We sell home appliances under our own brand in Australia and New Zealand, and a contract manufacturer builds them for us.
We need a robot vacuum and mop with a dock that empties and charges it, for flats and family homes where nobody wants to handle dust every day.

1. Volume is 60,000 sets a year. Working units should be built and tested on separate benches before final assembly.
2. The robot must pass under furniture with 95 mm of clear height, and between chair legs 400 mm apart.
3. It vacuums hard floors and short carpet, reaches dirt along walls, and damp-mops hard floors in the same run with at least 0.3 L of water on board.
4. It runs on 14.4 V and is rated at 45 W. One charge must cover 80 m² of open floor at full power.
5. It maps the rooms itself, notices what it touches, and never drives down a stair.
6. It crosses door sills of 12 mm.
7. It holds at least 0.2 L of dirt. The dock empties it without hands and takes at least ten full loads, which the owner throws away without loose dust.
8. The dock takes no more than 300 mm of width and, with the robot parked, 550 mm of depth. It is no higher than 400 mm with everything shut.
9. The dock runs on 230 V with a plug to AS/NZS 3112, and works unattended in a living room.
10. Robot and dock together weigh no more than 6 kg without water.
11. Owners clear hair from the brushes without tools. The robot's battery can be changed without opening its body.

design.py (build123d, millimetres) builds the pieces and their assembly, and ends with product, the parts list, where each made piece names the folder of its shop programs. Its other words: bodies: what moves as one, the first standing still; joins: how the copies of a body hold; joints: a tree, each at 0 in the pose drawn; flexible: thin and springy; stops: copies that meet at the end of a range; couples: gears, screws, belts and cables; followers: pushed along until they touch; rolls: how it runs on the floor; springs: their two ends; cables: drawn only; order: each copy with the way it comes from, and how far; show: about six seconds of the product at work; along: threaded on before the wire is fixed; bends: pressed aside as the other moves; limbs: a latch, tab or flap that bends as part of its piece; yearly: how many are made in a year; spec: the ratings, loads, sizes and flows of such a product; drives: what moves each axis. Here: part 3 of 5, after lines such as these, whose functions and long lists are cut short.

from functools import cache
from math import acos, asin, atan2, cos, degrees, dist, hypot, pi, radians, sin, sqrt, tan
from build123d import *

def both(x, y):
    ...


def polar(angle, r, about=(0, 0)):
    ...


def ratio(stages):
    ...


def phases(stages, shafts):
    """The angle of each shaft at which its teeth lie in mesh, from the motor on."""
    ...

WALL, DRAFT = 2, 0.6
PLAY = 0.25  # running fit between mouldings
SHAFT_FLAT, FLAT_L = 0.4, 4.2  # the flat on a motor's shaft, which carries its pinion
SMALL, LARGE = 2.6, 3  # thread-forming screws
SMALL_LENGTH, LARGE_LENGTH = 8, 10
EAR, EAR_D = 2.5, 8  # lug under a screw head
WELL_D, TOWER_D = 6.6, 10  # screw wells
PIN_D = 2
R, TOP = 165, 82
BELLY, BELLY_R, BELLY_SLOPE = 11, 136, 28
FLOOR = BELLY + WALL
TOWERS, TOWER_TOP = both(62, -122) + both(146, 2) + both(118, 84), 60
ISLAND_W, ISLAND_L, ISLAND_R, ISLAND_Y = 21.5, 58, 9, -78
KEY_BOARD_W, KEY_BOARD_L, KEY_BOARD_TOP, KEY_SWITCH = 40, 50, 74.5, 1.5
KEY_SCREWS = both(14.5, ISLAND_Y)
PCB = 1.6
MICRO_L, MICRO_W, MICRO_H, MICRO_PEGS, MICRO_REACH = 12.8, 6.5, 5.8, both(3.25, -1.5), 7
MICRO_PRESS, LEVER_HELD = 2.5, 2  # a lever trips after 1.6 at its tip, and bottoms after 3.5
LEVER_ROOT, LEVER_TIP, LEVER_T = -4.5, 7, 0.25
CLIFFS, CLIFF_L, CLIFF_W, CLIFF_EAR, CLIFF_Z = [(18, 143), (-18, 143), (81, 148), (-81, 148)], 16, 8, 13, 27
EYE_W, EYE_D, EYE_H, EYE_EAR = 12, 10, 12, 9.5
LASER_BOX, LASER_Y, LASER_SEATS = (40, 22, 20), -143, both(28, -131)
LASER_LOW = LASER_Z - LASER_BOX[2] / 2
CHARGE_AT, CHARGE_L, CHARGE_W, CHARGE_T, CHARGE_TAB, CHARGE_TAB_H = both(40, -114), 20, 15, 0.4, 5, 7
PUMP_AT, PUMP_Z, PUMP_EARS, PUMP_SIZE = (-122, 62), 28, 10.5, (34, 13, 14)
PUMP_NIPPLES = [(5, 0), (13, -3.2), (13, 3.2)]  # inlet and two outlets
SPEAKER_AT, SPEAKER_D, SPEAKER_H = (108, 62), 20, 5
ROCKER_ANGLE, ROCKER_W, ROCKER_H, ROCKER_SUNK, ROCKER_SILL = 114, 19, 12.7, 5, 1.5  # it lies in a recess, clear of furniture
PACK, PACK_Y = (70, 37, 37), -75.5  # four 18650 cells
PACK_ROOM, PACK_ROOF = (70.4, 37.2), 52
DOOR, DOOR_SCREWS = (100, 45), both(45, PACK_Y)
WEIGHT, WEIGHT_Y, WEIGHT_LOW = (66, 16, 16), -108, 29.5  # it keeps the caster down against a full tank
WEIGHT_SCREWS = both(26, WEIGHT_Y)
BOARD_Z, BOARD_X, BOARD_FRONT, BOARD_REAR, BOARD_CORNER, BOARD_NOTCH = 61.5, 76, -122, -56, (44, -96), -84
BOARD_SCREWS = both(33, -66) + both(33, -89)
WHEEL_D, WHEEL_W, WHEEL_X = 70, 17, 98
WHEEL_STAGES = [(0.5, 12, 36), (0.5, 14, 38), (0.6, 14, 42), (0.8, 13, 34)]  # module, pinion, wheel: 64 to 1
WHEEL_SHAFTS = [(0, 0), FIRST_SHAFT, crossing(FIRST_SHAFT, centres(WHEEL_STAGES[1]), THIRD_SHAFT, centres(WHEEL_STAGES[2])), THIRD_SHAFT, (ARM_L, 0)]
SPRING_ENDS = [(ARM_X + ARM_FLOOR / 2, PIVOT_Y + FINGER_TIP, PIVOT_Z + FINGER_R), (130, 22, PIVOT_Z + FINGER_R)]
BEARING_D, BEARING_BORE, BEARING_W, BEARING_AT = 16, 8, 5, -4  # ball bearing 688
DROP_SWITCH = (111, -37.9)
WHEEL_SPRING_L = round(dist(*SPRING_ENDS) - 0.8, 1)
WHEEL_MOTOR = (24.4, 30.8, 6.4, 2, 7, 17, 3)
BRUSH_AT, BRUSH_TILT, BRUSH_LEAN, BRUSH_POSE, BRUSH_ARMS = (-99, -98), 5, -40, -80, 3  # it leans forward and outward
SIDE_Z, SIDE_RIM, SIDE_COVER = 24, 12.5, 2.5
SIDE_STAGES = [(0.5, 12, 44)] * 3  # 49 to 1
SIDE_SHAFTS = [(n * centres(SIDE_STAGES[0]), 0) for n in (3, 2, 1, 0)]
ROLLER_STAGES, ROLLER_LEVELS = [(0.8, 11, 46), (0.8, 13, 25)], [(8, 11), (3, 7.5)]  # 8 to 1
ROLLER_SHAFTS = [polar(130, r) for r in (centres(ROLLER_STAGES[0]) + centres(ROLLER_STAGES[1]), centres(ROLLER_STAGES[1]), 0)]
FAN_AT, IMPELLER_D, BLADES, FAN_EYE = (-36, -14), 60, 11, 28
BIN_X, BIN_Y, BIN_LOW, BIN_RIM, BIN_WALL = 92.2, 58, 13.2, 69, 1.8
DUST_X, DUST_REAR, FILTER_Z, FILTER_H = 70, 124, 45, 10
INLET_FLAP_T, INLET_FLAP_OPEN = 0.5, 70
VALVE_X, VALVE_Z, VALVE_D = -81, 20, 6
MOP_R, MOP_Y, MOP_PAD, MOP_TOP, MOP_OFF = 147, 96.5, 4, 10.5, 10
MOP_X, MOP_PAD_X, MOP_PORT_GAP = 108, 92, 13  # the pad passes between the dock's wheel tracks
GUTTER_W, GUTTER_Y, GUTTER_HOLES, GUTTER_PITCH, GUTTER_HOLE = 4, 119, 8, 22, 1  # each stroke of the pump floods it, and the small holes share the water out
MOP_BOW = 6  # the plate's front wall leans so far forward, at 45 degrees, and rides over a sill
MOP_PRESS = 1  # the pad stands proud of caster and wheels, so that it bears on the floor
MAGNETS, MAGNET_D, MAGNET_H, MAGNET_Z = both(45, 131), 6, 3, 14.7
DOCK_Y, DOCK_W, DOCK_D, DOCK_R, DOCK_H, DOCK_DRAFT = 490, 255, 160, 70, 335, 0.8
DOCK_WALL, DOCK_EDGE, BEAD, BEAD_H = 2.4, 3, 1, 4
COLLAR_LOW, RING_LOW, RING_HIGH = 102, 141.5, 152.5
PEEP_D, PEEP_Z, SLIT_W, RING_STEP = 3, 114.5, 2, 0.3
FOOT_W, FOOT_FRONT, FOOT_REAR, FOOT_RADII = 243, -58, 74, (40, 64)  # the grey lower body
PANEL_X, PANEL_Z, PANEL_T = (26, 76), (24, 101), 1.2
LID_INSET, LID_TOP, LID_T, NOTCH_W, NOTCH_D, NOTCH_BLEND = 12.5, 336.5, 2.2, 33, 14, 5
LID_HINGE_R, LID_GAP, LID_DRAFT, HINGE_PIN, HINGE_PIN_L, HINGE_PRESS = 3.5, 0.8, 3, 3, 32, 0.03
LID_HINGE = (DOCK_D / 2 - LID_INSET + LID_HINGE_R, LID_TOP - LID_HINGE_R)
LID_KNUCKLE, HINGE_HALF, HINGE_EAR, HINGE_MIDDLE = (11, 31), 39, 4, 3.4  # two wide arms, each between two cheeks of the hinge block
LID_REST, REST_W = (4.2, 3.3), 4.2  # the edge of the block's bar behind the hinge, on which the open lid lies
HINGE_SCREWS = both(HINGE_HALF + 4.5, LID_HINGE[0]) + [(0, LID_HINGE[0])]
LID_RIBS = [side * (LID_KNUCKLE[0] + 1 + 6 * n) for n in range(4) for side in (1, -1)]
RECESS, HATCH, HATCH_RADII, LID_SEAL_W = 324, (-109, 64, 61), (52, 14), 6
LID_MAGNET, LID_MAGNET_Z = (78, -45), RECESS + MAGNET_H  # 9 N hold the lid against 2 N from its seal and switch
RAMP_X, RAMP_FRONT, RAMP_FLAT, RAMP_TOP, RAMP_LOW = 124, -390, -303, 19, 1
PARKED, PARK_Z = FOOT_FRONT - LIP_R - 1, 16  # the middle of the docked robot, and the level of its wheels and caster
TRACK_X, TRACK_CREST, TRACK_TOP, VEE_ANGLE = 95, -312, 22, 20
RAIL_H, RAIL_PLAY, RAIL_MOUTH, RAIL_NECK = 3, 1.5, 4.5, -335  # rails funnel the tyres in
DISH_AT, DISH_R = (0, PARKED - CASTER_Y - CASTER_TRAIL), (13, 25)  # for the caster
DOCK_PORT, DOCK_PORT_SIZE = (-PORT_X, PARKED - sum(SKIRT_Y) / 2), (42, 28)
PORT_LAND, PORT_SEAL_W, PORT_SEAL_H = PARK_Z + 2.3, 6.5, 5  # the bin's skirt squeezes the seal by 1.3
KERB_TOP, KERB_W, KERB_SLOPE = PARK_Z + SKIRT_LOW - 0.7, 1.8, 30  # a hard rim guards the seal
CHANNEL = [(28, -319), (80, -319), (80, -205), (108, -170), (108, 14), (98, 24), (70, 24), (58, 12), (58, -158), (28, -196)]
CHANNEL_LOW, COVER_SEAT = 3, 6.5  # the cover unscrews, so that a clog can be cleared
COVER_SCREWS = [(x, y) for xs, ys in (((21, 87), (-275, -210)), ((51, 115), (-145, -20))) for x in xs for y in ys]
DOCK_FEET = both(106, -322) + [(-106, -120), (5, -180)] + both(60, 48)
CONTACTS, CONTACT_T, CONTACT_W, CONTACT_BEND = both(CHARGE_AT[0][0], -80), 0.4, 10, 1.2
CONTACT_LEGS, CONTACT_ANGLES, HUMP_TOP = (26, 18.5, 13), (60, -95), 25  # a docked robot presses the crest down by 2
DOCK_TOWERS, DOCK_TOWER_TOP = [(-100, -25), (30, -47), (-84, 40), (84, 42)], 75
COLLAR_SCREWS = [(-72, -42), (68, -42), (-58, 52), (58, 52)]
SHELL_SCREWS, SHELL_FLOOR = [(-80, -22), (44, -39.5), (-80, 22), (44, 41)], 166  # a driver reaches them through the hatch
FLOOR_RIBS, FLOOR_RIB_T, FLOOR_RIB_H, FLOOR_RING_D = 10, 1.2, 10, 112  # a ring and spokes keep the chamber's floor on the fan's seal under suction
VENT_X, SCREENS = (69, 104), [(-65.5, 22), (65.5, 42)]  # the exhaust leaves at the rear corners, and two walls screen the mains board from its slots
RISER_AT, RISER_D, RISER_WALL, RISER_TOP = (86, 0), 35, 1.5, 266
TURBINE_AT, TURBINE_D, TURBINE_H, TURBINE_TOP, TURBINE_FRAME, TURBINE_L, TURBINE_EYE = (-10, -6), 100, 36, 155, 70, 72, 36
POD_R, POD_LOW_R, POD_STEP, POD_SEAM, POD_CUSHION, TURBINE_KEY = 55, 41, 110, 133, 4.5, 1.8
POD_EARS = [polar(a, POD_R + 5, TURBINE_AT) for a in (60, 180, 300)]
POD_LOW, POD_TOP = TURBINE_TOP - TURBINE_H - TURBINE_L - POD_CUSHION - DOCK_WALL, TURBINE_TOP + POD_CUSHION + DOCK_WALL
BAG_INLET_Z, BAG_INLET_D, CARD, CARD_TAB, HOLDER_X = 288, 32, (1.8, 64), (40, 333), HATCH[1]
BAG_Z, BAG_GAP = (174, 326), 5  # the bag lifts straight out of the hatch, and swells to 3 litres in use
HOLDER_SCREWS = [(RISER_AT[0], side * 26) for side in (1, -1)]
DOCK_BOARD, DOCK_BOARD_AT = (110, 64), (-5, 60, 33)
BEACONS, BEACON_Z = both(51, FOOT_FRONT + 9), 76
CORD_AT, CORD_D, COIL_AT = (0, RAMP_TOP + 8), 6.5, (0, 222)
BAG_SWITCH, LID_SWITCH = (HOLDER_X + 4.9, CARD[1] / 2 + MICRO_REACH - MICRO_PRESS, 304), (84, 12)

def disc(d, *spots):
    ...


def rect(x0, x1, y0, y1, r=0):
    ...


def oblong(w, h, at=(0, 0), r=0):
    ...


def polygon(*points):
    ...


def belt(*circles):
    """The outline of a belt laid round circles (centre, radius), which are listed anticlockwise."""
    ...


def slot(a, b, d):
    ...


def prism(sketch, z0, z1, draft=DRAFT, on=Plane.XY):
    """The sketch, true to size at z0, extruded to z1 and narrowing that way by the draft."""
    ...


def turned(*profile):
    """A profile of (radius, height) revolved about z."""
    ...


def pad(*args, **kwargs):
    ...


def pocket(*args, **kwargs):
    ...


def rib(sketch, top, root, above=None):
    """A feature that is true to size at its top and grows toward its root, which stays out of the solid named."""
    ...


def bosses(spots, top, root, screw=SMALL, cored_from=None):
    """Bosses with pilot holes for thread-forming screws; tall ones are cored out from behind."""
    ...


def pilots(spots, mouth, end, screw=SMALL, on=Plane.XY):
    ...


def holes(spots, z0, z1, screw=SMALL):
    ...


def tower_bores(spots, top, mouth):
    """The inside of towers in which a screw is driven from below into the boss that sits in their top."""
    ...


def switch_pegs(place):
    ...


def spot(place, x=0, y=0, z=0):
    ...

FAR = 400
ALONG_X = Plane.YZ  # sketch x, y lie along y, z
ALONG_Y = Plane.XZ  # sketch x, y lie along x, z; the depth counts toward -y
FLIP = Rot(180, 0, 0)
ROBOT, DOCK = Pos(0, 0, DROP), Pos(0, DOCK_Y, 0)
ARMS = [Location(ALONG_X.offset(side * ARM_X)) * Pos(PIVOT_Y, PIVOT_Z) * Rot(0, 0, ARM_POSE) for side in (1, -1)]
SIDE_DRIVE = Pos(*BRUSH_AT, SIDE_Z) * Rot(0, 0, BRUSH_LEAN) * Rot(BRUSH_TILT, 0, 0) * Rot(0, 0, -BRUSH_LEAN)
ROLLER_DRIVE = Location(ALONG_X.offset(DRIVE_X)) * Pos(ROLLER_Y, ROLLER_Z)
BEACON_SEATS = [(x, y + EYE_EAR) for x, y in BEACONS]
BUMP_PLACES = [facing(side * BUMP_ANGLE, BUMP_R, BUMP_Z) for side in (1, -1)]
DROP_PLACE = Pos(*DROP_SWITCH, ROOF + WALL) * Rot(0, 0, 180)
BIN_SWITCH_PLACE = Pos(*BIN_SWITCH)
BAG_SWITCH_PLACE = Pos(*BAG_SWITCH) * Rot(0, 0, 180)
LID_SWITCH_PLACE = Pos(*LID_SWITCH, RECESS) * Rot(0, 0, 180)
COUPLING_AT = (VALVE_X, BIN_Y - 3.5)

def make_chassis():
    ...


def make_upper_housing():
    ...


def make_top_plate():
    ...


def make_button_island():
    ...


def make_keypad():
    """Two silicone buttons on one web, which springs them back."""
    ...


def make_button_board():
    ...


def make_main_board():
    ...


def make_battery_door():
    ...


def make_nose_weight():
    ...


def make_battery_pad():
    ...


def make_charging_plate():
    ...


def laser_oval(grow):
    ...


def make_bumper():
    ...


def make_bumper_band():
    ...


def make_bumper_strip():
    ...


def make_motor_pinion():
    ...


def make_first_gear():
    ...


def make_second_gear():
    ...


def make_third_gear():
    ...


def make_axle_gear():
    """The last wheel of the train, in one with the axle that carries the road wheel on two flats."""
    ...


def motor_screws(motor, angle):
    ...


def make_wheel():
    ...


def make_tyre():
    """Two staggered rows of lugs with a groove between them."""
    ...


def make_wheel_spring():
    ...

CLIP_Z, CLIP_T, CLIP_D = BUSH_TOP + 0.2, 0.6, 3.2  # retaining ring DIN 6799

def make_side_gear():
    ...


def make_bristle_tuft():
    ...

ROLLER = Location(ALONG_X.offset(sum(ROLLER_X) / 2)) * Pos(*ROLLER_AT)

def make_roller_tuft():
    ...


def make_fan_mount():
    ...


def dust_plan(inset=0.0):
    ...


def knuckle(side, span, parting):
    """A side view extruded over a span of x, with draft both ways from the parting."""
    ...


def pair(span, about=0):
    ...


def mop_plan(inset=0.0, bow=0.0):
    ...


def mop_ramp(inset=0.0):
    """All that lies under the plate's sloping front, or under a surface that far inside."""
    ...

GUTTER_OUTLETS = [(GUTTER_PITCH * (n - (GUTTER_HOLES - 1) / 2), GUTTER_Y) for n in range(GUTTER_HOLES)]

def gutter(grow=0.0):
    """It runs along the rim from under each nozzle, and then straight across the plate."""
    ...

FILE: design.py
def make_mop_plate():
    floor = MOP_PAD + WALL
    with BuildPart() as part:
        add(prism(mop_plan(0, MOP_BOW), MOP_TOP, MOP_PAD) - mop_ramp())
        add(prism(mop_plan(1.6, MOP_BOW) - gutter(1.2), MOP_TOP, floor) - mop_ramp(1.6), mode=Mode.SUBTRACT)
        pocket(gutter(), MOP_TOP, floor)
        rib(disc(MAGNET_D + 3, *MAGNETS), MAGNET_Z, floor)
        for x, y in ((-62, 111.5), (-15, 112.5), (15, 112.5), (62, 111.5), *both(15, 130)):
            rib(oblong(8, 1.5, (x, y)), BIN_LOW, floor)
        pocket(disc(MAGNET_D + 0.1, *MAGNETS), MAGNET_Z, MAGNET_Z - MAGNET_H, 0)
        pocket(disc(MAGNET_D - 1.5, *MAGNETS), MAGNET_Z - MAGNET_H, floor)
        pocket(disc(GUTTER_HOLE, *GUTTER_OUTLETS), MOP_PAD, floor, 0)
    return part.part


def make_mop_pad():
    with BuildPart() as part:
        pad(mop_plan(-1) & rect(-MOP_PAD_X, MOP_PAD_X, 0, FAR), -MOP_PRESS, MOP_PAD, 0)
    return part.part


# Dock


def dock_plan(z, inset=0.0):
    """The tower's outline at a height; it narrows downward."""
    inset += (DOCK_H - z) * tan(radians(DOCK_DRAFT))
    return oblong(DOCK_W - 2 * inset, DOCK_D - 2 * inset, r=DOCK_R - inset)


def dock_front(z):
    return (DOCK_H - z) * tan(radians(DOCK_DRAFT)) - DOCK_D / 2


def dock_body(top, low, inset=0.0):
    return prism(dock_plan(top, inset), top, low, DOCK_DRAFT)


def bead(edge, way):
    """The flare where a black shell meets the grey band."""
    return prism(dock_plan(edge, -BEAD), edge, edge + way * 1.2, 4) + prism(dock_plan(edge, 0.1 - BEAD), edge + way * 1.2, edge + way * (BEAD_H + 2), 17)


def foot_plan(inset=0.0):
    (front, rear), half = FOOT_RADII, FOOT_W / 2
    return belt(*(((x * (half - r), y), r - inset) for x, y, r in ((-1, FOOT_FRONT + front, front), (1, FOOT_FRONT + front, front), (1, FOOT_REAR - rear, rear), (-1, FOOT_REAR - rear, rear))))


def incline(crest, top, inset, *rest):
    """All that lies under a slope and the way that follows it, or under a surface that far below."""
    points = [(RAMP_FRONT - 6, RAMP_LOW + 1 - 6 * (top - RAMP_LOW - 1) / (crest - RAMP_FRONT)), (crest, top), *rest]
    return prism(polygon((RAMP_FRONT - 6, -12), *((y, z - inset) for y, z in points), (FAR, points[-1][1] - inset), (FAR, -12)), -FAR, FAR, 0, ALONG_X)


def vee(z, way):
    """Where a flank of the wheel's seat comes to a height."""
    r = WHEEL_D / 2
    return PARKED + way * (z - PARK_Z - r + r / cos(radians(VEE_ANGLE))) / tan(radians(VEE_ANGLE)), z


@cache
def ramp_body(inset):
    with BuildSketch() as outline:
        add(rect(inset - RAMP_X, RAMP_X - inset, RAMP_FRONT + inset, FOOT_REAR + 2 - inset))
        fillet(outline.vertices().group_by(Axis.Y)[0], 10 - inset)
        fillet(outline.vertices().group_by(Axis.Y)[-1], FOOT_RADII[1] + 2 - inset)
    deck = incline(RAMP_FLAT, RAMP_TOP, inset)
    track = incline(TRACK_CREST, TRACK_TOP, inset, vee(TRACK_TOP, -1), vee(PARK_Z - 0.6, -1), vee(PARK_Z - 0.6, 1), vee(RAMP_TOP, 1))
    middle = prism(rect(inset - TRACK_X, TRACK_X - inset, -FAR, FAR), TRACK_TOP + 1, -1, -2)
    sides = prism(Sketch() + [rect(side * (TRACK_X + inset), side * R, -FAR, PARKED) for side in (1, -1)], TRACK_TOP + 1, -1, -2)
    with BuildPart() as part:
        add([deck & track, deck & middle, track & sides])
        add(prism(outline.sketch, RAMP_LOW, TRACK_TOP + 1, 1), mode=Mode.INTERSECT)
        add(Pos(*DISH_AT, -inset) * turned((0, PARK_Z), (DISH_R[0], PARK_Z), (DISH_R[1], RAMP_TOP), (DISH_R[1], TOP), (0, TOP)), mode=Mode.SUBTRACT)
        add(prism(port_plan(PORT_SEAL_W + 0.3 + KERB_W - inset / 2, DOCK_PORT), KERB_TOP - 2 * inset, RAMP_LOW + 5, -KERB_SLOPE))
    return part.part


def guide_rail(side):
    inner, end = WHEEL_X + WHEEL_W + RAIL_PLAY, vee(RAMP_TOP, 1)[0]
    line = [(inner + RAIL_MOUTH, RAMP_FRONT + 22), (inner, RAIL_NECK), (inner, end)]
    plan = polygon(*((side * x, y) for x, y in line), *((side * (x + WALL), y) for x, y in line[::-1]))
    return (prism(plan, TRACK_TOP + RAIL_H, RAMP_LOW, -DRAFT) & incline(TRACK_CREST, TRACK_TOP, -RAIL_H)) - ramp_body(DOCK_WALL)


def channel_plan(grow):
    with BuildSketch() as sketch:
        add(polygon(*CHANNEL))
        offset(amount=grow, kind=Kind.INTERSECTION)
    return sketch.sketch


def port_plan(grow, at=(0, 0)):
    return oblong(DOCK_PORT_SIZE[0] + 2 * grow, DOCK_PORT_SIZE[1] + 2 * grow, at, 2 + grow / 2)


def hump_plan(x, y, inset=0.0):
    return rect(x - 11 + inset, x + 11 - inset, y - 54 + inset, y + 10 - inset, 6 - inset)


CONTACT_Z = PARK_Z - DOCK_WALL
BOARD_POSTS = [DOCK_BOARD_AT[0] + side * DOCK_BOARD[0] / 2 for side in (1, -1)]
WIRE_HOLE = (0, -40)

def make_dock_base():
    """Ramp and floor in one, with the suction channel on its underside."""
    under = RAMP_TOP - DOCK_WALL
    _, board_y, board_z = DOCK_BOARD_AT
    with BuildPart() as part:
        add(ramp_body(0))
        add(ramp_body(DOCK_WALL), mode=Mode.SUBTRACT)
        ribs = channel_plan(1.8) + disc(11, *DOCK_FEET) + [rect(DOCK_WALL - RAMP_X - 1, 8, y, y + 1.4) for y in (-260, -200, -150)]
        add((prism(ribs, CHANNEL_LOW, TRACK_TOP, -DRAFT) + prism(disc(2.2 * SMALL, *COVER_SCREWS), COVER_SEAT, TRACK_TOP, -DRAFT)) & ramp_body(DOCK_WALL / 2))
        add([guide_rail(side) for side in (1, -1)])
        rib(disc(RISER_D + 4, RISER_AT), RAMP_TOP + 12, RAMP_TOP)
        for x, y in CONTACTS:
            pad(hump_plan(x, y), RAMP_TOP, HUMP_TOP, 20)
        pocket(channel_plan(0), CHANNEL_LOW, under)
        pilots(COVER_SCREWS, COVER_SEAT, COVER_SEAT + 7)
        pocket(disc(7, *DOCK_FEET), TRACK_TOP, CHANNEL_LOW + WALL)
        pocket(port_plan(PORT_SEAL_W + 0.3, DOCK_PORT), PORT_LAND, KERB_TOP, -DRAFT)
        pocket(port_plan(0, DOCK_PORT), PORT_LAND, under, 0)
        pocket(disc(RISER_D + 0.1, RISER_AT), RAMP_TOP, RAMP_TOP + 12, -DRAFT)
        pocket(disc(RISER_D - 2 * RISER_WALL, RISER_AT), under, RAMP_TOP, 0)
        for x, y in CONTACTS:
            pocket(hump_plan(x, y, 1.5), under, HUMP_TOP - WALL, 20)
            rib(oblong(CONTACT_W + 3, 7, (x, y), 1), CONTACT_Z, HUMP_TOP - 1)
            for side in (1, -1):
                pad(oblong(1.2, 6, (x + side * (CONTACT_W / 2 + 0.8), y)), CONTACT_Z, CONTACT_Z - 1.2, 0)
            pocket(rect(x - 5.6, x + 5.6, y - 47.5, y - 26, 1), HUMP_TOP - 3, HUMP_TOP, 0)
        pilots(CONTACTS, CONTACT_Z, CONTACT_Z + 9)
        rib(disc(TOWER_D, *DOCK_TOWERS), DOCK_TOWER_TOP + 1.5, RAMP_TOP)
        add(tower_bores(DOCK_TOWERS, DOCK_TOWER_TOP, under), mode=Mode.SUBTRACT)
        # Ribs for the tyres' grip
        slope = degrees(atan2(TRACK_TOP - RAMP_LOW - 1, TRACK_CREST - RAMP_FRONT))
        for x in (WHEEL_X + WHEEL_W / 2, -WHEEL_X - WHEEL_W / 2):
            add([Pos(x, RAMP_FRONT, RAMP_LOW + 1) * Rot(slope, 0, 0) * prism(oblong(WHEEL_W, 3, (0, y), 1.2), -0.2, 0.8, 25) for y in range(9, 60, 8)])
        # Grooved posts for the board
        for x in BOARD_POSTS:
            rib(oblong(5, 5.4, (x, board_y + PCB / 2)), board_z + 34, RAMP_TOP)
        pocket(rect(BOARD_POSTS[1] - 0.2, BOARD_POSTS[0] + 0.2, board_y - 0.05, board_y + PCB + 0.05), board_z, board_z + 35, -DRAFT)
        pocket(disc(8, WIRE_HOLE), under, RAMP_TOP, 0)
    return part.part


def make_channel_cover():
    low = CHANNEL_LOW - WALL
    with BuildPart() as part:
        pad(channel_plan(1.8) + [slot(a, b, 9) for a in COVER_SCREWS for b in COVER_SCREWS if a[1] == b[1] and a[0] < b[0]], low, CHANNEL_LOW, 0)
        pad(channel_plan(-0.2) - channel_plan(-1.4), CHANNEL_LOW, CHANNEL_LOW + 1, 0)
        pad(disc(9, *COVER_SCREWS), CHANNEL_LOW, COVER_SEAT)
        pocket(disc(5.6, *COVER_SCREWS), low, COVER_SEAT - EAR, 0)
        holes(COVER_SCREWS, low, COVER_SEAT)
    return part.part


def make_port_seal():
    with BuildPart() as part:
        pad(port_plan(PORT_SEAL_W) - port_plan(0), 0, PORT_SEAL_H, 0)
    return part.part


def make_dock_contact():
    """A leaf that rises through the ramp to a charging plate; the screw is at the origin."""
    t, heading, points = CONTACT_T, 180, [(5, -CONTACT_T / 2)]
    for leg, turn in zip((CONTACT_LEGS[0] + 5, *CONTACT_LEGS[1:]), (0, *CONTACT_ANGLES)):
        heading -= turn
        points.append(polar(heading, leg, points[-1]))
    with BuildPart() as part:
        with BuildLine(Plane.YZ) as middle:
            FilletPolyline(*points, radius=CONTACT_BEND + t / 2)
        with BuildSketch(Plane(origin=(0, *points[0]), x_dir=(1, 0, 0), z_dir=(0, -1, 0))):
            Rectangle(CONTACT_W, t)
        sweep(path=middle.line)
        holes([(0, 0)], -t, 0)
    return part.part


def panel_plan(side, gap=0.0):
    return rect(side * (PANEL_X[0] + gap), side * (PANEL_X[1] - gap), PANEL_Z[0] + gap, PANEL_Z[1] - gap, 1)


FOOT_FACE = Plane(origin=(0, FOOT_FRONT, RAMP_TOP), x_dir=(1, 0, 0), z_dir=(0, -cos(radians(DRAFT)), sin(radians(DRAFT)))).shift_origin((0, FOOT_FRONT - RAMP_TOP * tan(radians(DRAFT)), 0))
DOCK_VENTS = [rect(side * VENT_X[0], side * VENT_X[1], z, z + 3, 1.4) for side in (1, -1) for z in range(30, 92, 7)]


def lower_body_cuts():
    """What side cores form: panel recesses and beacon windows in front, vents behind."""
    front = [prism(panel_plan(side), -PANEL_T, 1, 0, FOOT_FACE) for side in (1, -1)]
    front += [prism(oblong(EYE_W, EYE_H, (x, BEACON_Z - EYE_H / 2), 2), -DOCK_WALL - 0.3, 0, 0, FOOT_FACE) for x, _ in BEACONS]
    inside = prism(foot_plan(DOCK_WALL + 0.5), RAMP_TOP, COLLAR_LOW)
    return front, [prism(vent, -FOOT_REAR - 1, -FOOT_REAR + 28, DRAFT, ALONG_Y) - inside for vent in DOCK_VENTS]


def cord_notch():
    x, z = CORD_AT
    return prism(oblong(CORD_D + 3.5, 8, (x, FOOT_REAR)), z + 5, RAMP_TOP - 1, -DRAFT)


def make_lower_body():
    under = COLLAR_LOW - DOCK_WALL
    with BuildPart() as part:
        pad(foot_plan(), RAMP_TOP, COLLAR_LOW)
        # Inside and rear
        pocket(foot_plan(DOCK_WALL), RAMP_TOP, under)
        rib(disc(2.2 * LARGE, *DOCK_TOWERS), DOCK_TOWER_TOP, under)
        pilots(DOCK_TOWERS, DOCK_TOWER_TOP, under - 2, LARGE)
        rib(disc(2.2 * LARGE, *COLLAR_SCREWS), COLLAR_LOW - 11, under)
        pilots(COLLAR_SCREWS, COLLAR_LOW, COLLAR_LOW - 9.5, LARGE)
        rib(disc(2.2 * SMALL, *BEACON_SEATS), BEACON_Z, under)
        pilots(BEACON_SEATS, BEACON_Z, under - 2)
        for x in (-40, 30):
            rib(oblong(1.6, 10, (x, DOCK_BOARD_AT[1])), DOCK_BOARD_AT[2] + DOCK_BOARD[1] + 0.1, under)
        for x, y in SCREENS:
            add(prism(rect(x - 0.6, x + 0.6, y, FOOT_REAR), RAMP_TOP, under + 1, -DRAFT) & prism(foot_plan(DOCK_WALL / 2), RAMP_TOP, COLLAR_LOW))
        pocket(deck_holes(), under, COLLAR_LOW, 0)
        add([*sum(lower_body_cuts(), []), cord_notch()], mode=Mode.SUBTRACT)
    return part.part


# The plugs pass the bare holes. Split grommets then close these, and are stopped with silicone; the sealant isn't drawn
LOOM_AT, LID_LOOM_AT, LOOM_HOLE = (62, 32), (77, 44), 8  # where the leads rise through the decks


def deck_holes():
    return disc(2 * POD_LOW_R + 5, TURBINE_AT) + disc(RISER_D + 1, RISER_AT) + disc(12, LOOM_AT)


def make_dock_panel():
    with BuildPart() as part:
        pad(oblong(PANEL_X[1] - PANEL_X[0] - 0.4, PANEL_Z[1] - PANEL_Z[0] - 0.4, r=1), 0, PANEL_T, 0)
    return part.part


def make_collar():
    floor = COLLAR_LOW + DOCK_WALL
    with BuildPart() as part:
        add(dock_body(RING_LOW, COLLAR_LOW))
        fillet(part.edges().group_by(Axis.Z)[0], 1)
        add(bead(RING_LOW, -1))
        # Inside
        add(dock_body(RING_LOW, floor, DOCK_WALL), mode=Mode.SUBTRACT)
        bosses(SHELL_SCREWS, SHELL_FLOOR, floor, LARGE, cored_from=COLLAR_LOW)
        bosses(POD_EARS, POD_SEAM - EAR, floor, LARGE, cored_from=COLLAR_LOW)
        pocket(deck_holes(), COLLAR_LOW, floor, 0)
        holes(COLLAR_SCREWS, COLLAR_LOW, floor, LARGE)
        pocket(disc(PEEP_D + 0.1, (0, PEEP_Z)), -dock_front(PEEP_Z) - 3, DOCK_D, 0, ALONG_Y)
    return part.part


def ring_slit():
    return prism(rect(-SLIT_W / 2, SLIT_W / 2, RING_LOW + 0.6, RING_HIGH - 0.6), -dock_front(RING_LOW) - 4.2, DOCK_D / 2, -DRAFT, ALONG_Y)


def make_grey_band():
    middle, tongue = (RING_LOW + RING_HIGH) / 2, 3
    with BuildPart() as part:
        for edge, way, step in ((RING_LOW, -1, 0), (RING_HIGH, 1, RING_STEP)):  # a fine step runs round the middle
            pad(dock_plan(middle, step - 0.1), middle, edge, 3)
            pad(dock_plan(edge, DOCK_WALL + 0.2), edge, edge + way * tongue, 1)
        for edge in (RING_LOW - tongue, RING_HIGH + tongue):
            pocket(dock_plan(middle, DOCK_WALL + 1.6), middle, edge, -DRAFT)
        add(ring_slit(), mode=Mode.SUBTRACT)
    return part.part


SHELL_TOP = DOCK_H - DOCK_EDGE - 0.5
CHAMBER = SHELL_FLOOR + DOCK_WALL


def floor_ribs():
    with BuildSketch() as sketch:
        with Locations(TURBINE_AT):
            Circle(FLOOR_RING_D / 2 + FLOOR_RIB_T)
            with PolarLocations(DOCK_D / 2, FLOOR_RIBS, 90):
                Rectangle(DOCK_D, FLOOR_RIB_T)
            Circle(FLOOR_RING_D / 2, mode=Mode.SUBTRACT)
    return sketch.sketch


def make_dock_shell():
    """The bag chamber, with the fan's grille in its floor."""
    with BuildPart() as part:
        add(dock_body(SHELL_TOP, RING_HIGH))
        add(bead(RING_HIGH, 1))
        # Inside
        add(dock_body(SHELL_TOP, CHAMBER, DOCK_WALL), mode=Mode.SUBTRACT)
        pocket(dock_plan(RING_HIGH, DOCK_WALL), RING_HIGH, SHELL_FLOOR)
        rib(floor_ribs() & dock_plan(RING_HIGH, DOCK_WALL / 2), SHELL_FLOOR - FLOOR_RIB_H, SHELL_FLOOR)
        rib(disc(RISER_D + 4, RISER_AT), CHAMBER + 8, CHAMBER)
        pocket(disc(RISER_D + 0.1, RISER_AT), SHELL_FLOOR, CHAMBER + 8, -DRAFT)
        pad(oblong(93, 93, TURBINE_AT, 7.5) - oblong(90.4, 90.4, TURBINE_AT, 6.2), CHAMBER, CHAMBER + 3, 0)
        for n in range(-3, 4):
            pocket(oblong(4.5, 2 * sqrt(27**2 - (7 * n) ** 2), (TURBINE_AT[0] + 7 * n, TURBINE_AT[1]), 2), SHELL_FLOOR, CHAMBER, 0)
        holes(SHELL_SCREWS, SHELL_FLOOR, CHAMBER, LARGE)
        pocket(disc(LOOM_HOLE, LOOM_AT), SHELL_FLOOR, CHAMBER, 0)
    return part.part


def make_motor_filter():
    with BuildPart() as part:
        pad(oblong(90, 90, r=6), 0, 5, 0)
    return part.part


def hatch(grow=0.0):
    """The bag's opening; it gives way in front to the lid's finger notch."""
    (x0, x1, half), (left, right), tongue = HATCH, HATCH_RADII, LID_INSET - DOCK_D / 2 + NOTCH_D + WALL + LID_SEAL_W - 1
    root = NOTCH_W / 2 + tongue + half
    with BuildSketch() as sketch:
        add(belt(((x0 + left, left - half), left), ((x1 - right, right - half), right), ((x1 - right, half - right), right), ((x0 + left, half - left), left)))
        add(polygon((-root, -half), (root, -half), (NOTCH_W / 2, tongue), (-NOTCH_W / 2, tongue)), mode=Mode.SUBTRACT)
        fillet([corner for corner in sketch.vertices() if corner.Y < 0 and abs(corner.X) < root + 1], 12)
        if grow:
            offset(amount=grow, mode=Mode.REPLACE)
    return sketch.sketch


def lid_recess(grow=0.0):
    hinge_bay = oblong(2 * (HINGE_SCREWS[0][0] + LID_HINGE_R + 1.5 + grow), 2 * (LID_HINGE_R + 0.2 + grow), (0, LID_HINGE[0]))
    return dock_plan(DOCK_H, LID_INSET - LID_GAP - grow) + hinge_bay


def make_top_frame():
    under, (y, z) = RECESS - DOCK_WALL, LID_HINGE
    with BuildPart() as part:
        pad(dock_plan(SHELL_TOP), SHELL_TOP, DOCK_H, 0)
        fillet(part.edges().group_by(Axis.Z)[-1], DOCK_EDGE)
        # Tongue, lid recess and hatch
        pad(dock_plan(SHELL_TOP, DOCK_WALL + 0.15), SHELL_TOP, SHELL_TOP - 3, 2)
        pocket(dock_plan(SHELL_TOP, DOCK_WALL + 1.7), SHELL_TOP - 3, DOCK_H - DOCK_WALL)
        pad(lid_recess(WALL), DOCK_H - 1, under)
        pocket(lid_recess(), DOCK_H, RECESS)
        pocket(rect(-HINGE_HALF - PLAY, HINGE_HALF + PLAY, y, DOCK_D), z, DOCK_H, 0)
        rib(disc(MAGNET_D + 3, LID_MAGNET), LID_MAGNET_Z, RECESS)
        pocket(disc(MAGNET_D + 0.1, LID_MAGNET), RECESS, LID_MAGNET_Z, 0)
        holes(HOLDER_SCREWS, under, RECESS)
        pocket(hatch(), under, RECESS, 0)
        rib(Sketch() + [slot((x, y), (x, y + 1.5), 2.1 * LARGE) for x, _ in HINGE_SCREWS], z - HINGE_EAR, RECESS)
        rib(disc(2.1 * LARGE, *HINGE_SCREWS), under - 4, under)
        pilots(HINGE_SCREWS, z - HINGE_EAR, under - 2.5, LARGE)
        pocket(disc(LOOM_HOLE, LID_LOOM_AT), under, RECESS, 0)
        switch_pegs(LID_SWITCH_PLACE)
    return part.part


def make_lid_seal():
    with BuildPart() as part:
        pad(hatch(LID_SEAL_W) - hatch(0.5), 0, 4, 0)
    return part.part


LID_CAM = (LID_SWITCH[0] - 6, LID_SWITCH[1] - MICRO_REACH + MICRO_PRESS)


def lid_plan(inset=0):
    """The lid's outline, with the finger notch blended into its front edge."""
    front, half = LID_INSET + inset - DOCK_D / 2, NOTCH_W / 2 + inset
    with BuildSketch() as sketch:
        add(dock_plan(DOCK_H, LID_INSET + inset))
        add(rect(-half, half, front - 20, front + NOTCH_D, 7 + inset), mode=Mode.SUBTRACT)
        fillet([corner for corner in sketch.vertices() if abs(corner.X) < half + 1 and corner.Y < front + 1], NOTCH_BLEND - inset)
    return sketch.sketch


def make_dock_lid():
    (y, z), under, r = LID_HINGE, LID_TOP - LID_T, LID_HINGE_R - 0.2
    with BuildPart() as part:
        pad(lid_plan(), z, LID_TOP, LID_DRAFT)
        # Underside and hinge
        pocket(lid_plan(WALL), z, under, LID_DRAFT)
        rib(hatch(LID_SEAL_W / 2 + 0.9) - hatch(LID_SEAL_W / 2 - 0.9), RECESS + 2.8, under + 0.1)
        pad((lid_plan(WALL / 2) - hatch(LID_SEAL_W / 2)) & rect(-FAR, HATCH[1] - 4, -FAR, FAR), z, under + 0.1, -LID_DRAFT)  # rim and rib are one where they run side by side
        for x in LID_RIBS:  # they carry the arms' load into the lid
            rib(slot((x, -30), (x, y - 1), 1.3), z - r + 0.4, under + 0.1)
        x, face = LID_CAM
        wedge = polygon((face - 4, RECESS + 0.4), (face - 3, RECESS + 0.4), (face, RECESS + MICRO_H - 1), (face + 0.06, under), (face - 4.1, under))
        add(prism(wedge, -FAR, FAR, 0, ALONG_X) & prism(rect(x - 1.3, x + 0.1, -FAR, FAR), RECESS, under, -DRAFT))
        rib(disc(MAGNET_D + 3, LID_MAGNET), LID_MAGNET_Z, under)
        pocket(disc(MAGNET_D + 0.1, LID_MAGNET), LID_MAGNET_Z, LID_MAGNET_Z + MAGNET_H, 0)
        pocket(disc(MAGNET_D - 1.5, LID_MAGNET), LID_MAGNET_Z + MAGNET_H, under)
        for span in pair(LID_KNUCKLE):
            add(knuckle(disc(2 * r, LID_HINGE) + rect(y - LID_HINGE_R - 1, y, z, z + r), span, z))
        pocket(disc(HINGE_PIN + 0.2, LID_HINGE), -FAR, FAR, 0, ALONG_X)
    return part.part


def make_hinge_block():
    """Four cheeks hold the pins, and the bar that ties them is the lid's stop."""
    (y, z), r, (back, up) = LID_HINGE, LID_HINGE_R - 0.2, LID_REST
    cheek = disc(2 * r, LID_HINGE) + rect(y, y + back + 1, z, DOCK_H)
    with BuildPart() as part:
        pad(rect(-HINGE_HALF, HINGE_HALF, y + back + 0.4, y + back + REST_W), z, z + up)
        for span in pair(LID_KNUCKLE):  # the lid bears on it only over its arms
            pad(rect(*span, y + back, y + back + 2), z, z + up)
        for span in pair((HINGE_MIDDLE, LID_KNUCKLE[0] - PLAY)) + pair((LID_KNUCKLE[1] + PLAY, HINGE_HALF)):
            add(knuckle(cheek, span, z))
        for x0, x1 in ((-HINGE_MIDDLE - 2, HINGE_MIDDLE + 2), *pair((HINGE_HALF - 2, HINGE_SCREWS[0][0]))):
            pad(slot((x0, y), (x1, y), 2 * r), z, z - HINGE_EAR)
        for side in (1, -1):
            pocket(disc(HINGE_PIN - HINGE_PRESS, LID_HINGE), side * (HINGE_HALF - HINGE_PIN_L), side * HINGE_HALF, 0, ALONG_X)
            pocket(disc(HINGE_PIN + 0.2, LID_HINGE), side * HINGE_HALF, side * FAR, 0, ALONG_X)
        holes(HINGE_SCREWS, z - HINGE_EAR, z, LARGE)
    return part.part


def make_riser():
    with BuildPart() as part:
        pad(disc(RISER_D) - disc(RISER_D - 2 * RISER_WALL), 0, RISER_TOP - RAMP_TOP, 0)
    return part.part


HOLDER_TOP = RECESS - DOCK_WALL
CARD_LOW = BAG_INLET_Z - 20


def elbow_plan(inset=0.0):
    half = RISER_D / 2 + 2.5 - inset
    return disc(2 * half, RISER_AT) + rect(HOLDER_X + inset, RISER_AT[0], -half, half)


def make_bag_holder():
    """The elbow on the riser, with the rails that the bag's collar slides into."""
    rail, slide = CARD[1] / 2 + 0.3, CARD[0] + 0.2
    with BuildPart() as part:
        pad(elbow_plan(), HOLDER_TOP, RISER_TOP)
        pad(disc(RISER_D + 3.6, RISER_AT), RISER_TOP, RISER_TOP - 10)
        pad(rect(HOLDER_X - slide - 2.2, HOLDER_X + 2, -rail - 2.2, rail + 2.2), HOLDER_TOP, CARD_LOW - WALL)
        add(switch_bay(), mode=Mode.SUBTRACT)
        add(BAG_SWITCH_PLACE * prism(rect(-6, 4.5, -3.2, 11.5), 0, -WALL, 0))
        switch_pegs(BAG_SWITCH_PLACE)
        for at in HOLDER_SCREWS:
            pad(slot(at, RISER_AT, EAR_D), HOLDER_TOP, HOLDER_TOP - EAR, 0)
            rib(disc(2.2 * SMALL, at), HOLDER_TOP - 8.5, HOLDER_TOP - EAR)
        pocket(elbow_plan(WALL), HOLDER_TOP, RISER_TOP + WALL)
        pocket(disc(RISER_D + 0.1, RISER_AT), RISER_TOP, RISER_TOP - 10, -DRAFT)
        pocket(disc(RISER_D - 2 * RISER_WALL, RISER_AT), RISER_TOP, RISER_TOP + WALL, 0)
        add(card_way(), mode=Mode.SUBTRACT)
        pocket(disc(BAG_INLET_D, (0, BAG_INLET_Z)), HOLDER_X - 1, HOLDER_X + 3, 0, ALONG_X)
        pilots(HOLDER_SCREWS, HOLDER_TOP, HOLDER_TOP - 7)
    return part.part


def switch_bay():
    """The rail is cut down beside the bag's switch."""
    x, y, z = BAG_SWITCH
    return prism(rect(x - 12, x + 7, y - 12, y + 3.2), z, HOLDER_TOP + 1, -DRAFT)


def card_way():
    rail = CARD[1] / 2 + 0.3
    way = rect(HOLDER_X - CARD[0] - 0.6, HOLDER_X - 0.4, -rail, rail) + rect(HOLDER_X - 8, HOLDER_X - 1, 4 - rail, rail - 4)
    return prism(way, CARD_LOW, HOLDER_TOP + 1, -DRAFT)


def make_fan_cup():
    """The lower half of the housing in which the dock's fan floats."""
    wall, base, top = DOCK_WALL, POD_LOW + DOCK_WALL, POD_SEAM
    with BuildPart() as part:
        pad(disc(2 * POD_R), top, POD_STEP)
        pad(disc(2 * POD_LOW_R), POD_STEP, POD_LOW)
        for x, y in POD_EARS:
            pad(slot((x - TURBINE_AT[0], y - TURBINE_AT[1]), (0, 0), EAR_D), top - EAR, top, 0)
        pocket(disc(2 * (POD_R - wall)), top, POD_STEP + wall)
        pocket(disc(2 * (POD_LOW_R - wall)), POD_STEP + wall, base)
        pad(disc(44) - disc(40.4), base, base + 3, 0)
        for side in (1, -1):  # keys that keep the motor from turning
            rib(rect(-TURBINE_KEY / 2, TURBINE_KEY / 2, side * 29, side * (POD_LOW_R - wall + 0.4)), base + 13, base)
        with PolarLocations(0, 6):
            add(prism(slot(polar(-17, 30), polar(17, 30), 11), POD_LOW, base, 0), mode=Mode.SUBTRACT)
        holes([(x - TURBINE_AT[0], y - TURBINE_AT[1]) for x, y in POD_EARS], top - EAR, top, LARGE)
    return part.part


def make_fan_cap():
    wall, ears = DOCK_WALL, [(x - TURBINE_AT[0], y - TURBINE_AT[1]) for x, y in POD_EARS]
    with BuildPart() as part:
        pad(disc(2 * POD_R), POD_SEAM, POD_TOP)
        for at in ears:
            pad(slot(at, (0, 0), EAR_D), POD_SEAM, POD_SEAM + EAR, 0)
        pad(disc(2 * (POD_R - wall) - 0.9), POD_SEAM, POD_SEAM - 2, 0)
        pocket(disc(2 * (POD_R - wall) - 3.1), POD_SEAM - 2, POD_TOP - wall)
        pocket(disc(56), POD_TOP - wall, POD_TOP, 0)
        holes(ears, POD_SEAM, POD_SEAM + EAR, LARGE)
    return part.part


def washer(outer, inner, thick):
    with BuildPart() as part:
        pad(disc(outer) - disc(inner), 0, thick, 0)
    return part.part


def make_top_cushion():
    return washer(TURBINE_D - 4, 60, 5)


def make_bottom_cushion():
    return washer(40, 24.2, 5)


def make_fan_seal():
    return washer(76, 60, 6)


def make_dock_board():
    with BuildPart() as part:
        pad(oblong(*DOCK_BOARD), 0, PCB, 0)
    return part.part


# Bought parts


def tapping_screw(d, length):
    head, high = 1.9 * d, 0.83 * d
    return turned((0, -length), (0.1 * d, -length), (d / 2, 0.8 * d - length), (d / 2, 0), (head / 2, 0), (head / 2, 0.58 * high), (0.33 * head, high), (0, high))


def make_wide_screw():
    with BuildPart() as part:
        add(tapping_screw(LARGE, SMALL_LENGTH))
        pad(disc(10), 0, 0.8, 0)
    return part.part


def pan_screw(d, length):
    head, high = {2: (4, 1.6), 2.5: (5, 2.1), 3: (5.6, 2.4)}[d]  # ISO 7045
    return turned((0, -length), (0.38 * d, -length), (d / 2, 0.12 * d - length), (d / 2, 0), (head / 2, 0), (head / 2, 0.45 * high), (0.29 * head, high), (0, high))


def dowel(d, length):
    c = d / 10
    return turned((0, 0), (d / 2 - c, 0), (d / 2, c), (d / 2, length - c), (d / 2 - c, length), (0, length))


def make_retaining_ring():
    with BuildPart() as part:
        pad(disc(7) - disc(CLIP_D) - rect(0, 4, -1.35, 1.35), 0, CLIP_T, 0)
    return part.part


def motor_can(motor, encoder=False):
    d, length, boss, shaft, _, _, screw = motor
    with BuildPart() as part:
        pad(disc(d), 0, -length, 0)
        fillet(part.edges().filter_by(GeomType.CIRCLE), 0.8)
        pad(disc(boss), 0, 1.5, 0)
        if encoder:
            pad(disc(d - 1) + rect(-6, 6, 0, 16), -length, -length - 1.2, 0)
            pad(rect(-6, 6, 10, 16), -length - 1.2, -length - 6, 0)
        else:
            pad(oblong(2.8, 0.5, (0, d / 2 - 4)) + oblong(2.8, 0.5, (0, 4 - d / 2)), -length, -length - 2, 0)
        pocket(disc(d - 6), -4.5, 2.5 - length, 0)
        pocket(disc(shaft + 0.06), 2, -length - 2, 0)
        pocket(disc(screw, *motor_screws(motor, 0)), 0, -4, 0)
    return part.part


def motor_rotor(motor, encoder=False, flat=True):
    d, length, _, shaft, reach, _, _ = motor
    with BuildPart() as part:
        pad(disc(shaft), reach, -length - (3 if encoder else -0.2), 0)
        pad(disc(d - 7), -4.6, 2.6 - length, 0)
        if flat:
            pocket(rect(shaft / 2 - SHAFT_FLAT, shaft, -shaft, shaft), reach - FLAT_L, reach, 0)
        if encoder:
            pad(disc(14), -length - 2.2, -length - 4.7, 0)
    return part.part


def make_switch():
    with BuildPart() as part:
        pad(oblong(MICRO_L, MICRO_W) - disc(PIN_D, *MICRO_PEGS), 0, MICRO_H, 0)
        for x in (-5, 0, 5):
            pad(rect(x - 0.45, x + 0.45, -MICRO_W / 2 - 2.5, -MICRO_W / 2), 2.7, 3.1, 0)
    return part.part


def make_switch_lever(pressed=0.0):
    face, reach = MICRO_W / 2, MICRO_REACH - pressed
    with BuildPart() as part:
        pad(polygon((-6, face), (LEVER_ROOT, face), (LEVER_TIP, reach - LEVER_T), (LEVER_TIP, reach), (LEVER_ROOT - 0.1, face + LEVER_T), (-6, face + LEVER_T)), 1, MICRO_H - 1, 0)
    return part.part


def make_cliff_sensor():
    with BuildPart() as part:
        pad(oblong(CLIFF_L, CLIFF_W, r=1), -8, 4, 0)
        pad(slot((0, 0), (CLIFF_EAR, 0), 6), 0, WALL, 0)
        pad(disc(5, *both(4, 0)), -8, -9.5, 20)
        holes([(CLIFF_EAR, 0)], 0, WALL)
    return part.part


def make_infrared_eye():
    with BuildPart() as part:
        pad(oblong(EYE_W, EYE_D, r=1), 0, -EYE_H, 0)
        pad(slot((0, 0), (0, -EYE_EAR), 6), 0, -WALL, 0)
        pad(disc(4, *both(2.8, -EYE_H / 2)), -EYE_D / 2, -EYE_D / 2 - 1, 25, ALONG_Y)
        holes([(0, -EYE_EAR)], -WALL, 0)
    return part.part


def make_laser_module():
    w, d, h = LASER_BOX
    with BuildPart() as part:
        pad(oblong(w, d, (0, LASER_Y), 2), LASER_LOW, LASER_LOW + h, 0)
        for x, y in LASER_SEATS:
            pad(slot((x, y), (x / 2, LASER_Y), 6), LASER_LOW, LASER_LOW + WALL, 0)
        holes(LASER_SEATS, LASER_LOW, LASER_LOW + WALL)
        pad(laser_oval(-2), d / 2 - LASER_Y, d / 2 - LASER_Y + 3, 0, ALONG_Y)
    return part.part


def make_battery():
    with BuildPart() as part:
        pad(oblong(*PACK[1:], r=9), -PACK[0] / 2, PACK[0] / 2, 0, ALONG_X)
        fillet(part.edges().filter_by(Plane.YZ), 2.5)
    return part.part


def make_pump():
    length, w, h = PUMP_SIZE
    with BuildPart() as part:
        pad(rect(0, length / 2, -w / 2, w / 2, 1), 0, h, 0)
        pad(disc(12, (0, h / 2)), -length / 2, 0, 0, ALONG_X)
        pad(slot((0, -PUMP_EARS), (0, PUMP_EARS), 6), 0, WALL, 0)
        pad(disc(3, *PUMP_NIPPLES), h, h + 5, 0)
        holes([(0, PUMP_EARS), (0, -PUMP_EARS)], 0, WALL)
    return part.part


def make_water_coupling():
    """An elbow whose spigot opens the tank's valve."""
    x, y = COUPLING_AT
    with BuildPart() as part:
        pad(oblong(6, 5, (x, y)), VALVE_Z - 3, VALVE_Z + 3, 0)
        pad(disc(3, COUPLING_AT), FLOOR + 1, VALVE_Z + 9, 0)
        pad(disc(3, (x, VALVE_Z)), -y - 2, -BIN_Y - 9.5, 0, ALONG_Y)
        pocket(disc(1.8, COUPLING_AT), VALVE_Z - 1.2, VALVE_Z + 9, 0)
        pocket(disc(1.6, (x, VALVE_Z)), -y, -BIN_Y - 9.5, 0, ALONG_Y)
    return part.part


def make_tank_valve():
    r = VALVE_D / 2
    return turned((1.5, -0.3), (r + 1, -0.3), (r + 1, 0.5), (r, 0.5), (r, 2.5), (r + 0.6, 2.5), (1.9, 8), (1.5, 8))


def make_speaker():
    return turned((0, 1.5), (SPEAKER_D / 2 - 1.5, 0), (SPEAKER_D / 2, 0), (SPEAKER_D / 2, 2.5), (6, 3), (6, SPEAKER_H), (0, SPEAKER_H))


def make_rocker_switch():
    with BuildPart() as part:
        pad(rect(-ROCKER_W / 2, ROCKER_W / 2, -12, 0), 0.05, ROCKER_H, 0)
        pad(rect(-ROCKER_W / 2 - 1, ROCKER_W / 2 + 1, 0, 1.5), -1, ROCKER_H + 1, 0)
        pad(polygon((-7.5, 1.5), (7.5, 1.5), (7.5, 3.5), (0, 2.2), (-7.5, 2)), 1.5, ROCKER_H - 1.5, 0)
        pad(rect(-ROCKER_W / 2 - 0.9, ROCKER_W / 2 + 0.9, -6, -2.6), 3, ROCKER_H - 3, 0)
        for x in (-3.5, 3.5):
            pad(rect(x - 0.4, x + 0.4, -17, -12), 4, 8.8, 0)
    return part.part


def make_turbine_body():
    r, frame, low = TURBINE_D / 2, TURBINE_FRAME / 2, -TURBINE_H - TURBINE_L
    with BuildPart() as part:
        add(turned((TURBINE_EYE / 2, 0), (r - 2, 0), (r, -2), (r, -TURBINE_H), (frame, -TURBINE_H), (frame, low + 12), (20, low + 6), (20, low), (12, low), (12, low - 4), (0, low - 4),
                   (0, low + 2), (4.03, low + 2), (4.03, low + 14), (19, low + 14), (19, -TURBINE_H - 8), (4.03, -TURBINE_H - 8), (4.03, -16), (r - 2, -16), (r - 2, -1), (TURBINE_EYE / 2, -1)))
        for side in (1, -1):
            pad(rect(-5, 5, side * 19, side * (frame - 0.5)), low + 2, low + 13, 0)
        pocket(oblong(TURBINE_KEY + 0.4, 2 * r) - disc(57), low, low + 10, 0)
        with PolarLocations(0, 4):
            add(prism(rect(14, r - 4, -6, 6), -TURBINE_H - 20, -15, 0), mode=Mode.SUBTRACT)
    return part.part


def make_turbine_rotor():
    low = -TURBINE_H - TURBINE_L
    with BuildPart() as part:
        add(turned((0, -4), (4, -4), (6, -12), (44, -12), (44, -13), (4, -13), (4, -TURBINE_H - 8.2), (18, -TURBINE_H - 8.2), (18, low + 14.2), (4, low + 14.2), (4, low + 2.2), (0, low + 2.2)))
        with PolarLocations(0, 9):
            add(prism(slot(polar(0, 17), polar(50, 43), 0.8), -12, -3, 0))
    return part.part


def make_dust_bag():
    (low, high), face = BAG_Z, HOLDER_X - BAG_GAP
    with BuildPart() as part:
        for inset, mode in ((0, Mode.ADD), (0.6, Mode.SUBTRACT)):
            with BuildPart(mode=mode) as form:
                pad(hatch(-1 - inset) & rect(-FAR, face - inset, -FAR, FAR), low + inset, high - inset, 0)
                fillet(form.edges().filter_by(Plane.XY), 6 - inset)
        pad(disc(BAG_INLET_D + 3, (0, BAG_INLET_Z)), face - 0.3, HOLDER_X - 0.5 - CARD[0], 0, ALONG_X)
        pocket(disc(BAG_INLET_D + 1.8, (0, BAG_INLET_Z)), face - 2, HOLDER_X, 0, ALONG_X)
    return part.part


def make_bag_collar():
    """Its lower corners are cut away, to lead it into the rails and past the switch. The pull tab stands up out of the hatch."""
    half, (tab, top) = CARD[1] / 2, CARD_TAB
    outline = polygon((half - 3.5, CARD_LOW), (half, CARD_LOW + 9), (half, HOLDER_TOP), (-half, HOLDER_TOP), (-half, CARD_LOW + 9), (3.5 - half, CARD_LOW))
    pull = rect(-tab / 2, tab / 2, BAG_INLET_Z, top, 4) - rect(6 - tab / 2, tab / 2 - 6, RECESS, top - 3, 2.5)
    with BuildPart() as part:
        pad(outline + pull - disc(BAG_INLET_D, (0, BAG_INLET_Z)), HOLDER_X - 0.5 - CARD[0], HOLDER_X - 0.5, 0, ALONG_X)
    return part.part


def make_led():
    return turned((0, 0), (1.9, 0), (1.9, 1), (1.5, 1), (1.5, 2.8), (1, 3.4), (0, 3.6))


def make_light_bar():
    with BuildPart() as part:
        pad(rect(0.05 - SLIT_W / 2, SLIT_W / 2 - 0.05, RING_LOW + 0.65, RING_HIGH - 0.65), -dock_front(RING_LOW) - 7, -dock_front(RING_LOW) - 0.4, 0, ALONG_Y)
    return part.part


def make_cord_bush():
    x, z = CORD_AT
    with BuildPart() as part:
        pad(rect(x - CORD_D / 2 - 1.7, x + CORD_D / 2 + 1.7, RAMP_TOP, z + 4.9), 4 - FOOT_REAR, -FOOT_REAR - 1, 0, ALONG_Y)
        for start in (5, -0.1):
            pad(rect(x - 7, x + 7, RAMP_TOP, z + 7, 1), start - FOOT_REAR, start - FOOT_REAR - 2.2, 0, ALONG_Y)
        pad(disc(CORD_D + 4, CORD_AT), -FOOT_REAR - 2, -FOOT_REAR - 16, 4, ALONG_Y)
        pocket(disc(CORD_D, CORD_AT), 6 - FOOT_REAR, -FOOT_REAR - 17, 0, ALONG_Y)
    return part.part


def make_mains_plug():
    """Two flat pins at 30 degrees, to AS/NZS 3112."""
    with BuildPart() as part:
        pad(oblong(30, 18, (0, 9), 7), 0, -26, 0, ALONG_Y)
        pad(disc(12, (0, 9)), 0, 14, 6, ALONG_Y)
        for side in (1, -1):
            pad(Pos(side * 6.86, 9) * Rot(0, 0, side * 30) * oblong(1.63, 6.35), -26, -43, 0, ALONG_Y)
    return part.part


def make_grommet():
    return turned((2.5, -1.2), (5.5, -1.2), (5.5, 0), (4, 0), (4, DOCK_WALL), (5.5, DOCK_WALL), (5.5, DOCK_WALL + 1.2), (2.5, DOCK_WALL + 1.2))

# Assembly

WHEEL_PHASES, SIDE_PHASES, ROLLER_PHASES = phases(WHEEL_STAGES, WHEEL_SHAFTS), phases(SIDE_STAGES, SIDE_SHAFTS), phases(ROLLER_STAGES, ROLLER_SHAFTS)
SIDE_PHASES = [angle + (BRUSH_POSE - SIDE_PHASES[3]) * (-1) ** (3 - n) * ratio(SIDE_STAGES[n:]) for n, angle in enumerate(SIDE_PHASES)]
SIDES = (0, 1)  # left, right


def on_arm(side, at=(0, 0), out=0.0, turn=0.0):
    """A place on a suspension arm whose z axis looks outward."""
    return ROBOT * ARMS[side] * Pos(*at, -out if side else out) * Rot(0, 0, turn) * Rot(180 * side, 0, 0)


def wheel_shaft(side, n, out=0.0):
    return on_arm(side, WHEEL_SHAFTS[n], out, WHEEL_PHASES[n])


def spring_ends(side):
    return [Vector(spot(ROBOT, -x if side else x, y, z)) for x, y, z in SPRING_ENDS]


def spring_place(side):
    finger, anchor = spring_ends(side)
    return Location(Plane((finger + anchor) / 2, z_dir=anchor - finger).offset(-WHEEL_SPRING_L / 2))


def side_shaft(n, up=0.0):
    return ROBOT * SIDE_DRIVE * Pos(*SIDE_SHAFTS[n], up) * Rot(0, 0, SIDE_PHASES[n])


def roller_shaft(n, out=0.0):
    return ROBOT * ROLLER_DRIVE * Pos(*ROLLER_SHAFTS[n], out) * Rot(0, 0, ROLLER_PHASES[n])


def along_x(x, axis):
    return Location(ALONG_X.offset(x)) * Pos(*axis)


def along_y(y):
    return Location(ALONG_Y.offset(-y))


def from_above(frame, spots, z):
    return [frame * Pos(*at, z) for at in spots]


def from_below(frame, spots, z):
    return [frame * Pos(*at, z) * FLIP for at in spots]


SIDE_TOP, FAN = SIDE_RIM + SIDE_COVER, ROBOT * Pos(*FAN_AT)
INLET_FLAP = ROBOT * Pos(0, dust_plan(1.2).bounding_box().min.Y, FILTER_Z) * Rot(DRAFT, 0, 0) * along_y(INLET_FLAP_T) * Pos(0, -FILTER_Z)
TURBINE = DOCK * Pos(*TURBINE_AT)
SIDE_CAN = ROBOT * SIDE_DRIVE * Pos(*SIDE_SHAFTS[0], SIDE_TOP) * Rot(0, 0, 90) * FLIP
ROLLER_CAN = ROBOT * ROLLER_DRIVE * Pos(*ROLLER_SHAFTS[0]) * Rot(0, 0, 40)
ROLLER_TURNED = ROBOT * ROLLER * Rot(0, 0, ROLLER_PHASES[2])
SWITCH_PLACES = [ROBOT * place for place in (*BUMP_PLACES, DROP_PLACE * Pos(0, 0, MICRO_H) * Rot(0, 180, 0), Pos(-2 * DROP_SWITCH[0]) * DROP_PLACE, BIN_SWITCH_PLACE)]
SWITCH_PLACES += [DOCK * BAG_SWITCH_PLACE, DOCK * LID_SWITCH_PLACE]
MAGNET_PLACES = [at for z in (MAGNET_Z, MAGNET_Z - MAGNET_H) for at in from_above(ROBOT, MAGNETS, z)] + [DOCK * Pos(*LID_MAGNET, z) for z in (RECESS, LID_MAGNET_Z)]
DOCK_BOARD_PLACE = DOCK * along_y(DOCK_BOARD_AT[1] + PCB) * Pos(DOCK_BOARD_AT[0], DOCK_BOARD_AT[2] + DOCK_BOARD[1] / 2)
PLUG = DOCK * Pos(*COIL_AT) * Pos(-3, -23) * Rot(0, 0, -70)

if __name__ == "__main__":
    small, large = tapping_screw(SMALL, SMALL_LENGTH), tapping_screw(LARGE, LARGE_LENGTH)
    pinion, side_gear, wheel, tyre, wheel_spring = make_motor_pinion(), make_side_gear(), make_wheel(), make_tyre(), make_wheel_spring()
    first_gear, second_gear, third_gear, axle_gear = make_first_gear(), make_second_gear(), make_third_gear(), make_axle_gear()
    wheel_can, wheel_rotor = motor_can(WHEEL_MOTOR, True), motor_rotor(WHEEL_MOTOR, True)
    outer_ring, inner_ring = washer(BEARING_D, 10.7, BEARING_W), washer(10.6, BEARING_BORE, BEARING_W)
    plate, tuft, roller_tuft, mount, contact, panel = make_charging_plate(), make_bristle_tuft(), make_roller_tuft(), make_fan_mount(), make_dock_contact(), make_dock_panel()
    switch, lever, cliff, eye = make_switch(), make_switch_lever(), make_cliff_sensor(), make_infrared_eye()
    held_lever = make_switch_lever(LEVER_HELD)
    magnet, foot = prism(disc(MAGNET_D), 0, MAGNET_H, 0), turned((0, 0), (5, 0), (4.2, -3), (0, -3))
    assembly = Compound(children=[
        ROBOT * make_chassis(),  # Chassis-1
        ROBOT * make_upper_housing(),  # Upper housing-1
        *[at * large for at in from_below(ROBOT, TOWERS, TOWER_TOP - EAR)],  # Housing screw
        ROBOT * make_top_plate(),  # Top plate-1
        ROBOT * make_button_island(),  # Button island-1
        ROBOT * make_keypad(),  # Keypad-1
        ROBOT * Pos(0, ISLAND_Y, KEY_BOARD_TOP - PCB) * make_button_board(),  # Button board-1
        *[at * tapping_screw(SMALL, 6.5) for at in from_below(ROBOT, KEY_SCREWS, KEY_BOARD_TOP - PCB)],  # Button board screw
        ROBOT * Pos(0, 0, BOARD_Z) * make_main_board(),  # Main board-1
        *[at * small for at in from_above(ROBOT, BOARD_SCREWS, BOARD_Z + PCB)],  # Board screw
        ROBOT * Pos(0, PACK_Y, FLOOR + 0.5 + PACK[2] / 2) * make_battery(),  # Battery-1
        ROBOT * Pos(0, PACK_Y - 4, PACK_ROOF - 2) * make_battery_pad(),  # Battery pad-1
        ROBOT * Pos(0, WEIGHT_Y, WEIGHT_LOW) * make_nose_weight(),  # Nose weight-1
        *[at * tapping_screw(LARGE, 22) for at in from_above(ROBOT, WEIGHT_SCREWS, WEIGHT_LOW + WEIGHT[2])],  # Weight screw
        ROBOT * make_battery_door(),  # Battery door-1
        *[at * small for at in from_below(ROBOT, DOOR_SCREWS, BELLY + 0.6)],  # Door screw
        *[at * plate for at in from_above(ROBOT, CHARGE_AT, BELLY)],  # Charging plate
        ROBOT * make_bumper(),  # Bumper-1
        ROBOT * make_bumper_band(),  # Bumper band-1
        ROBOT * make_bumper_strip(),  # Bumper strip-1
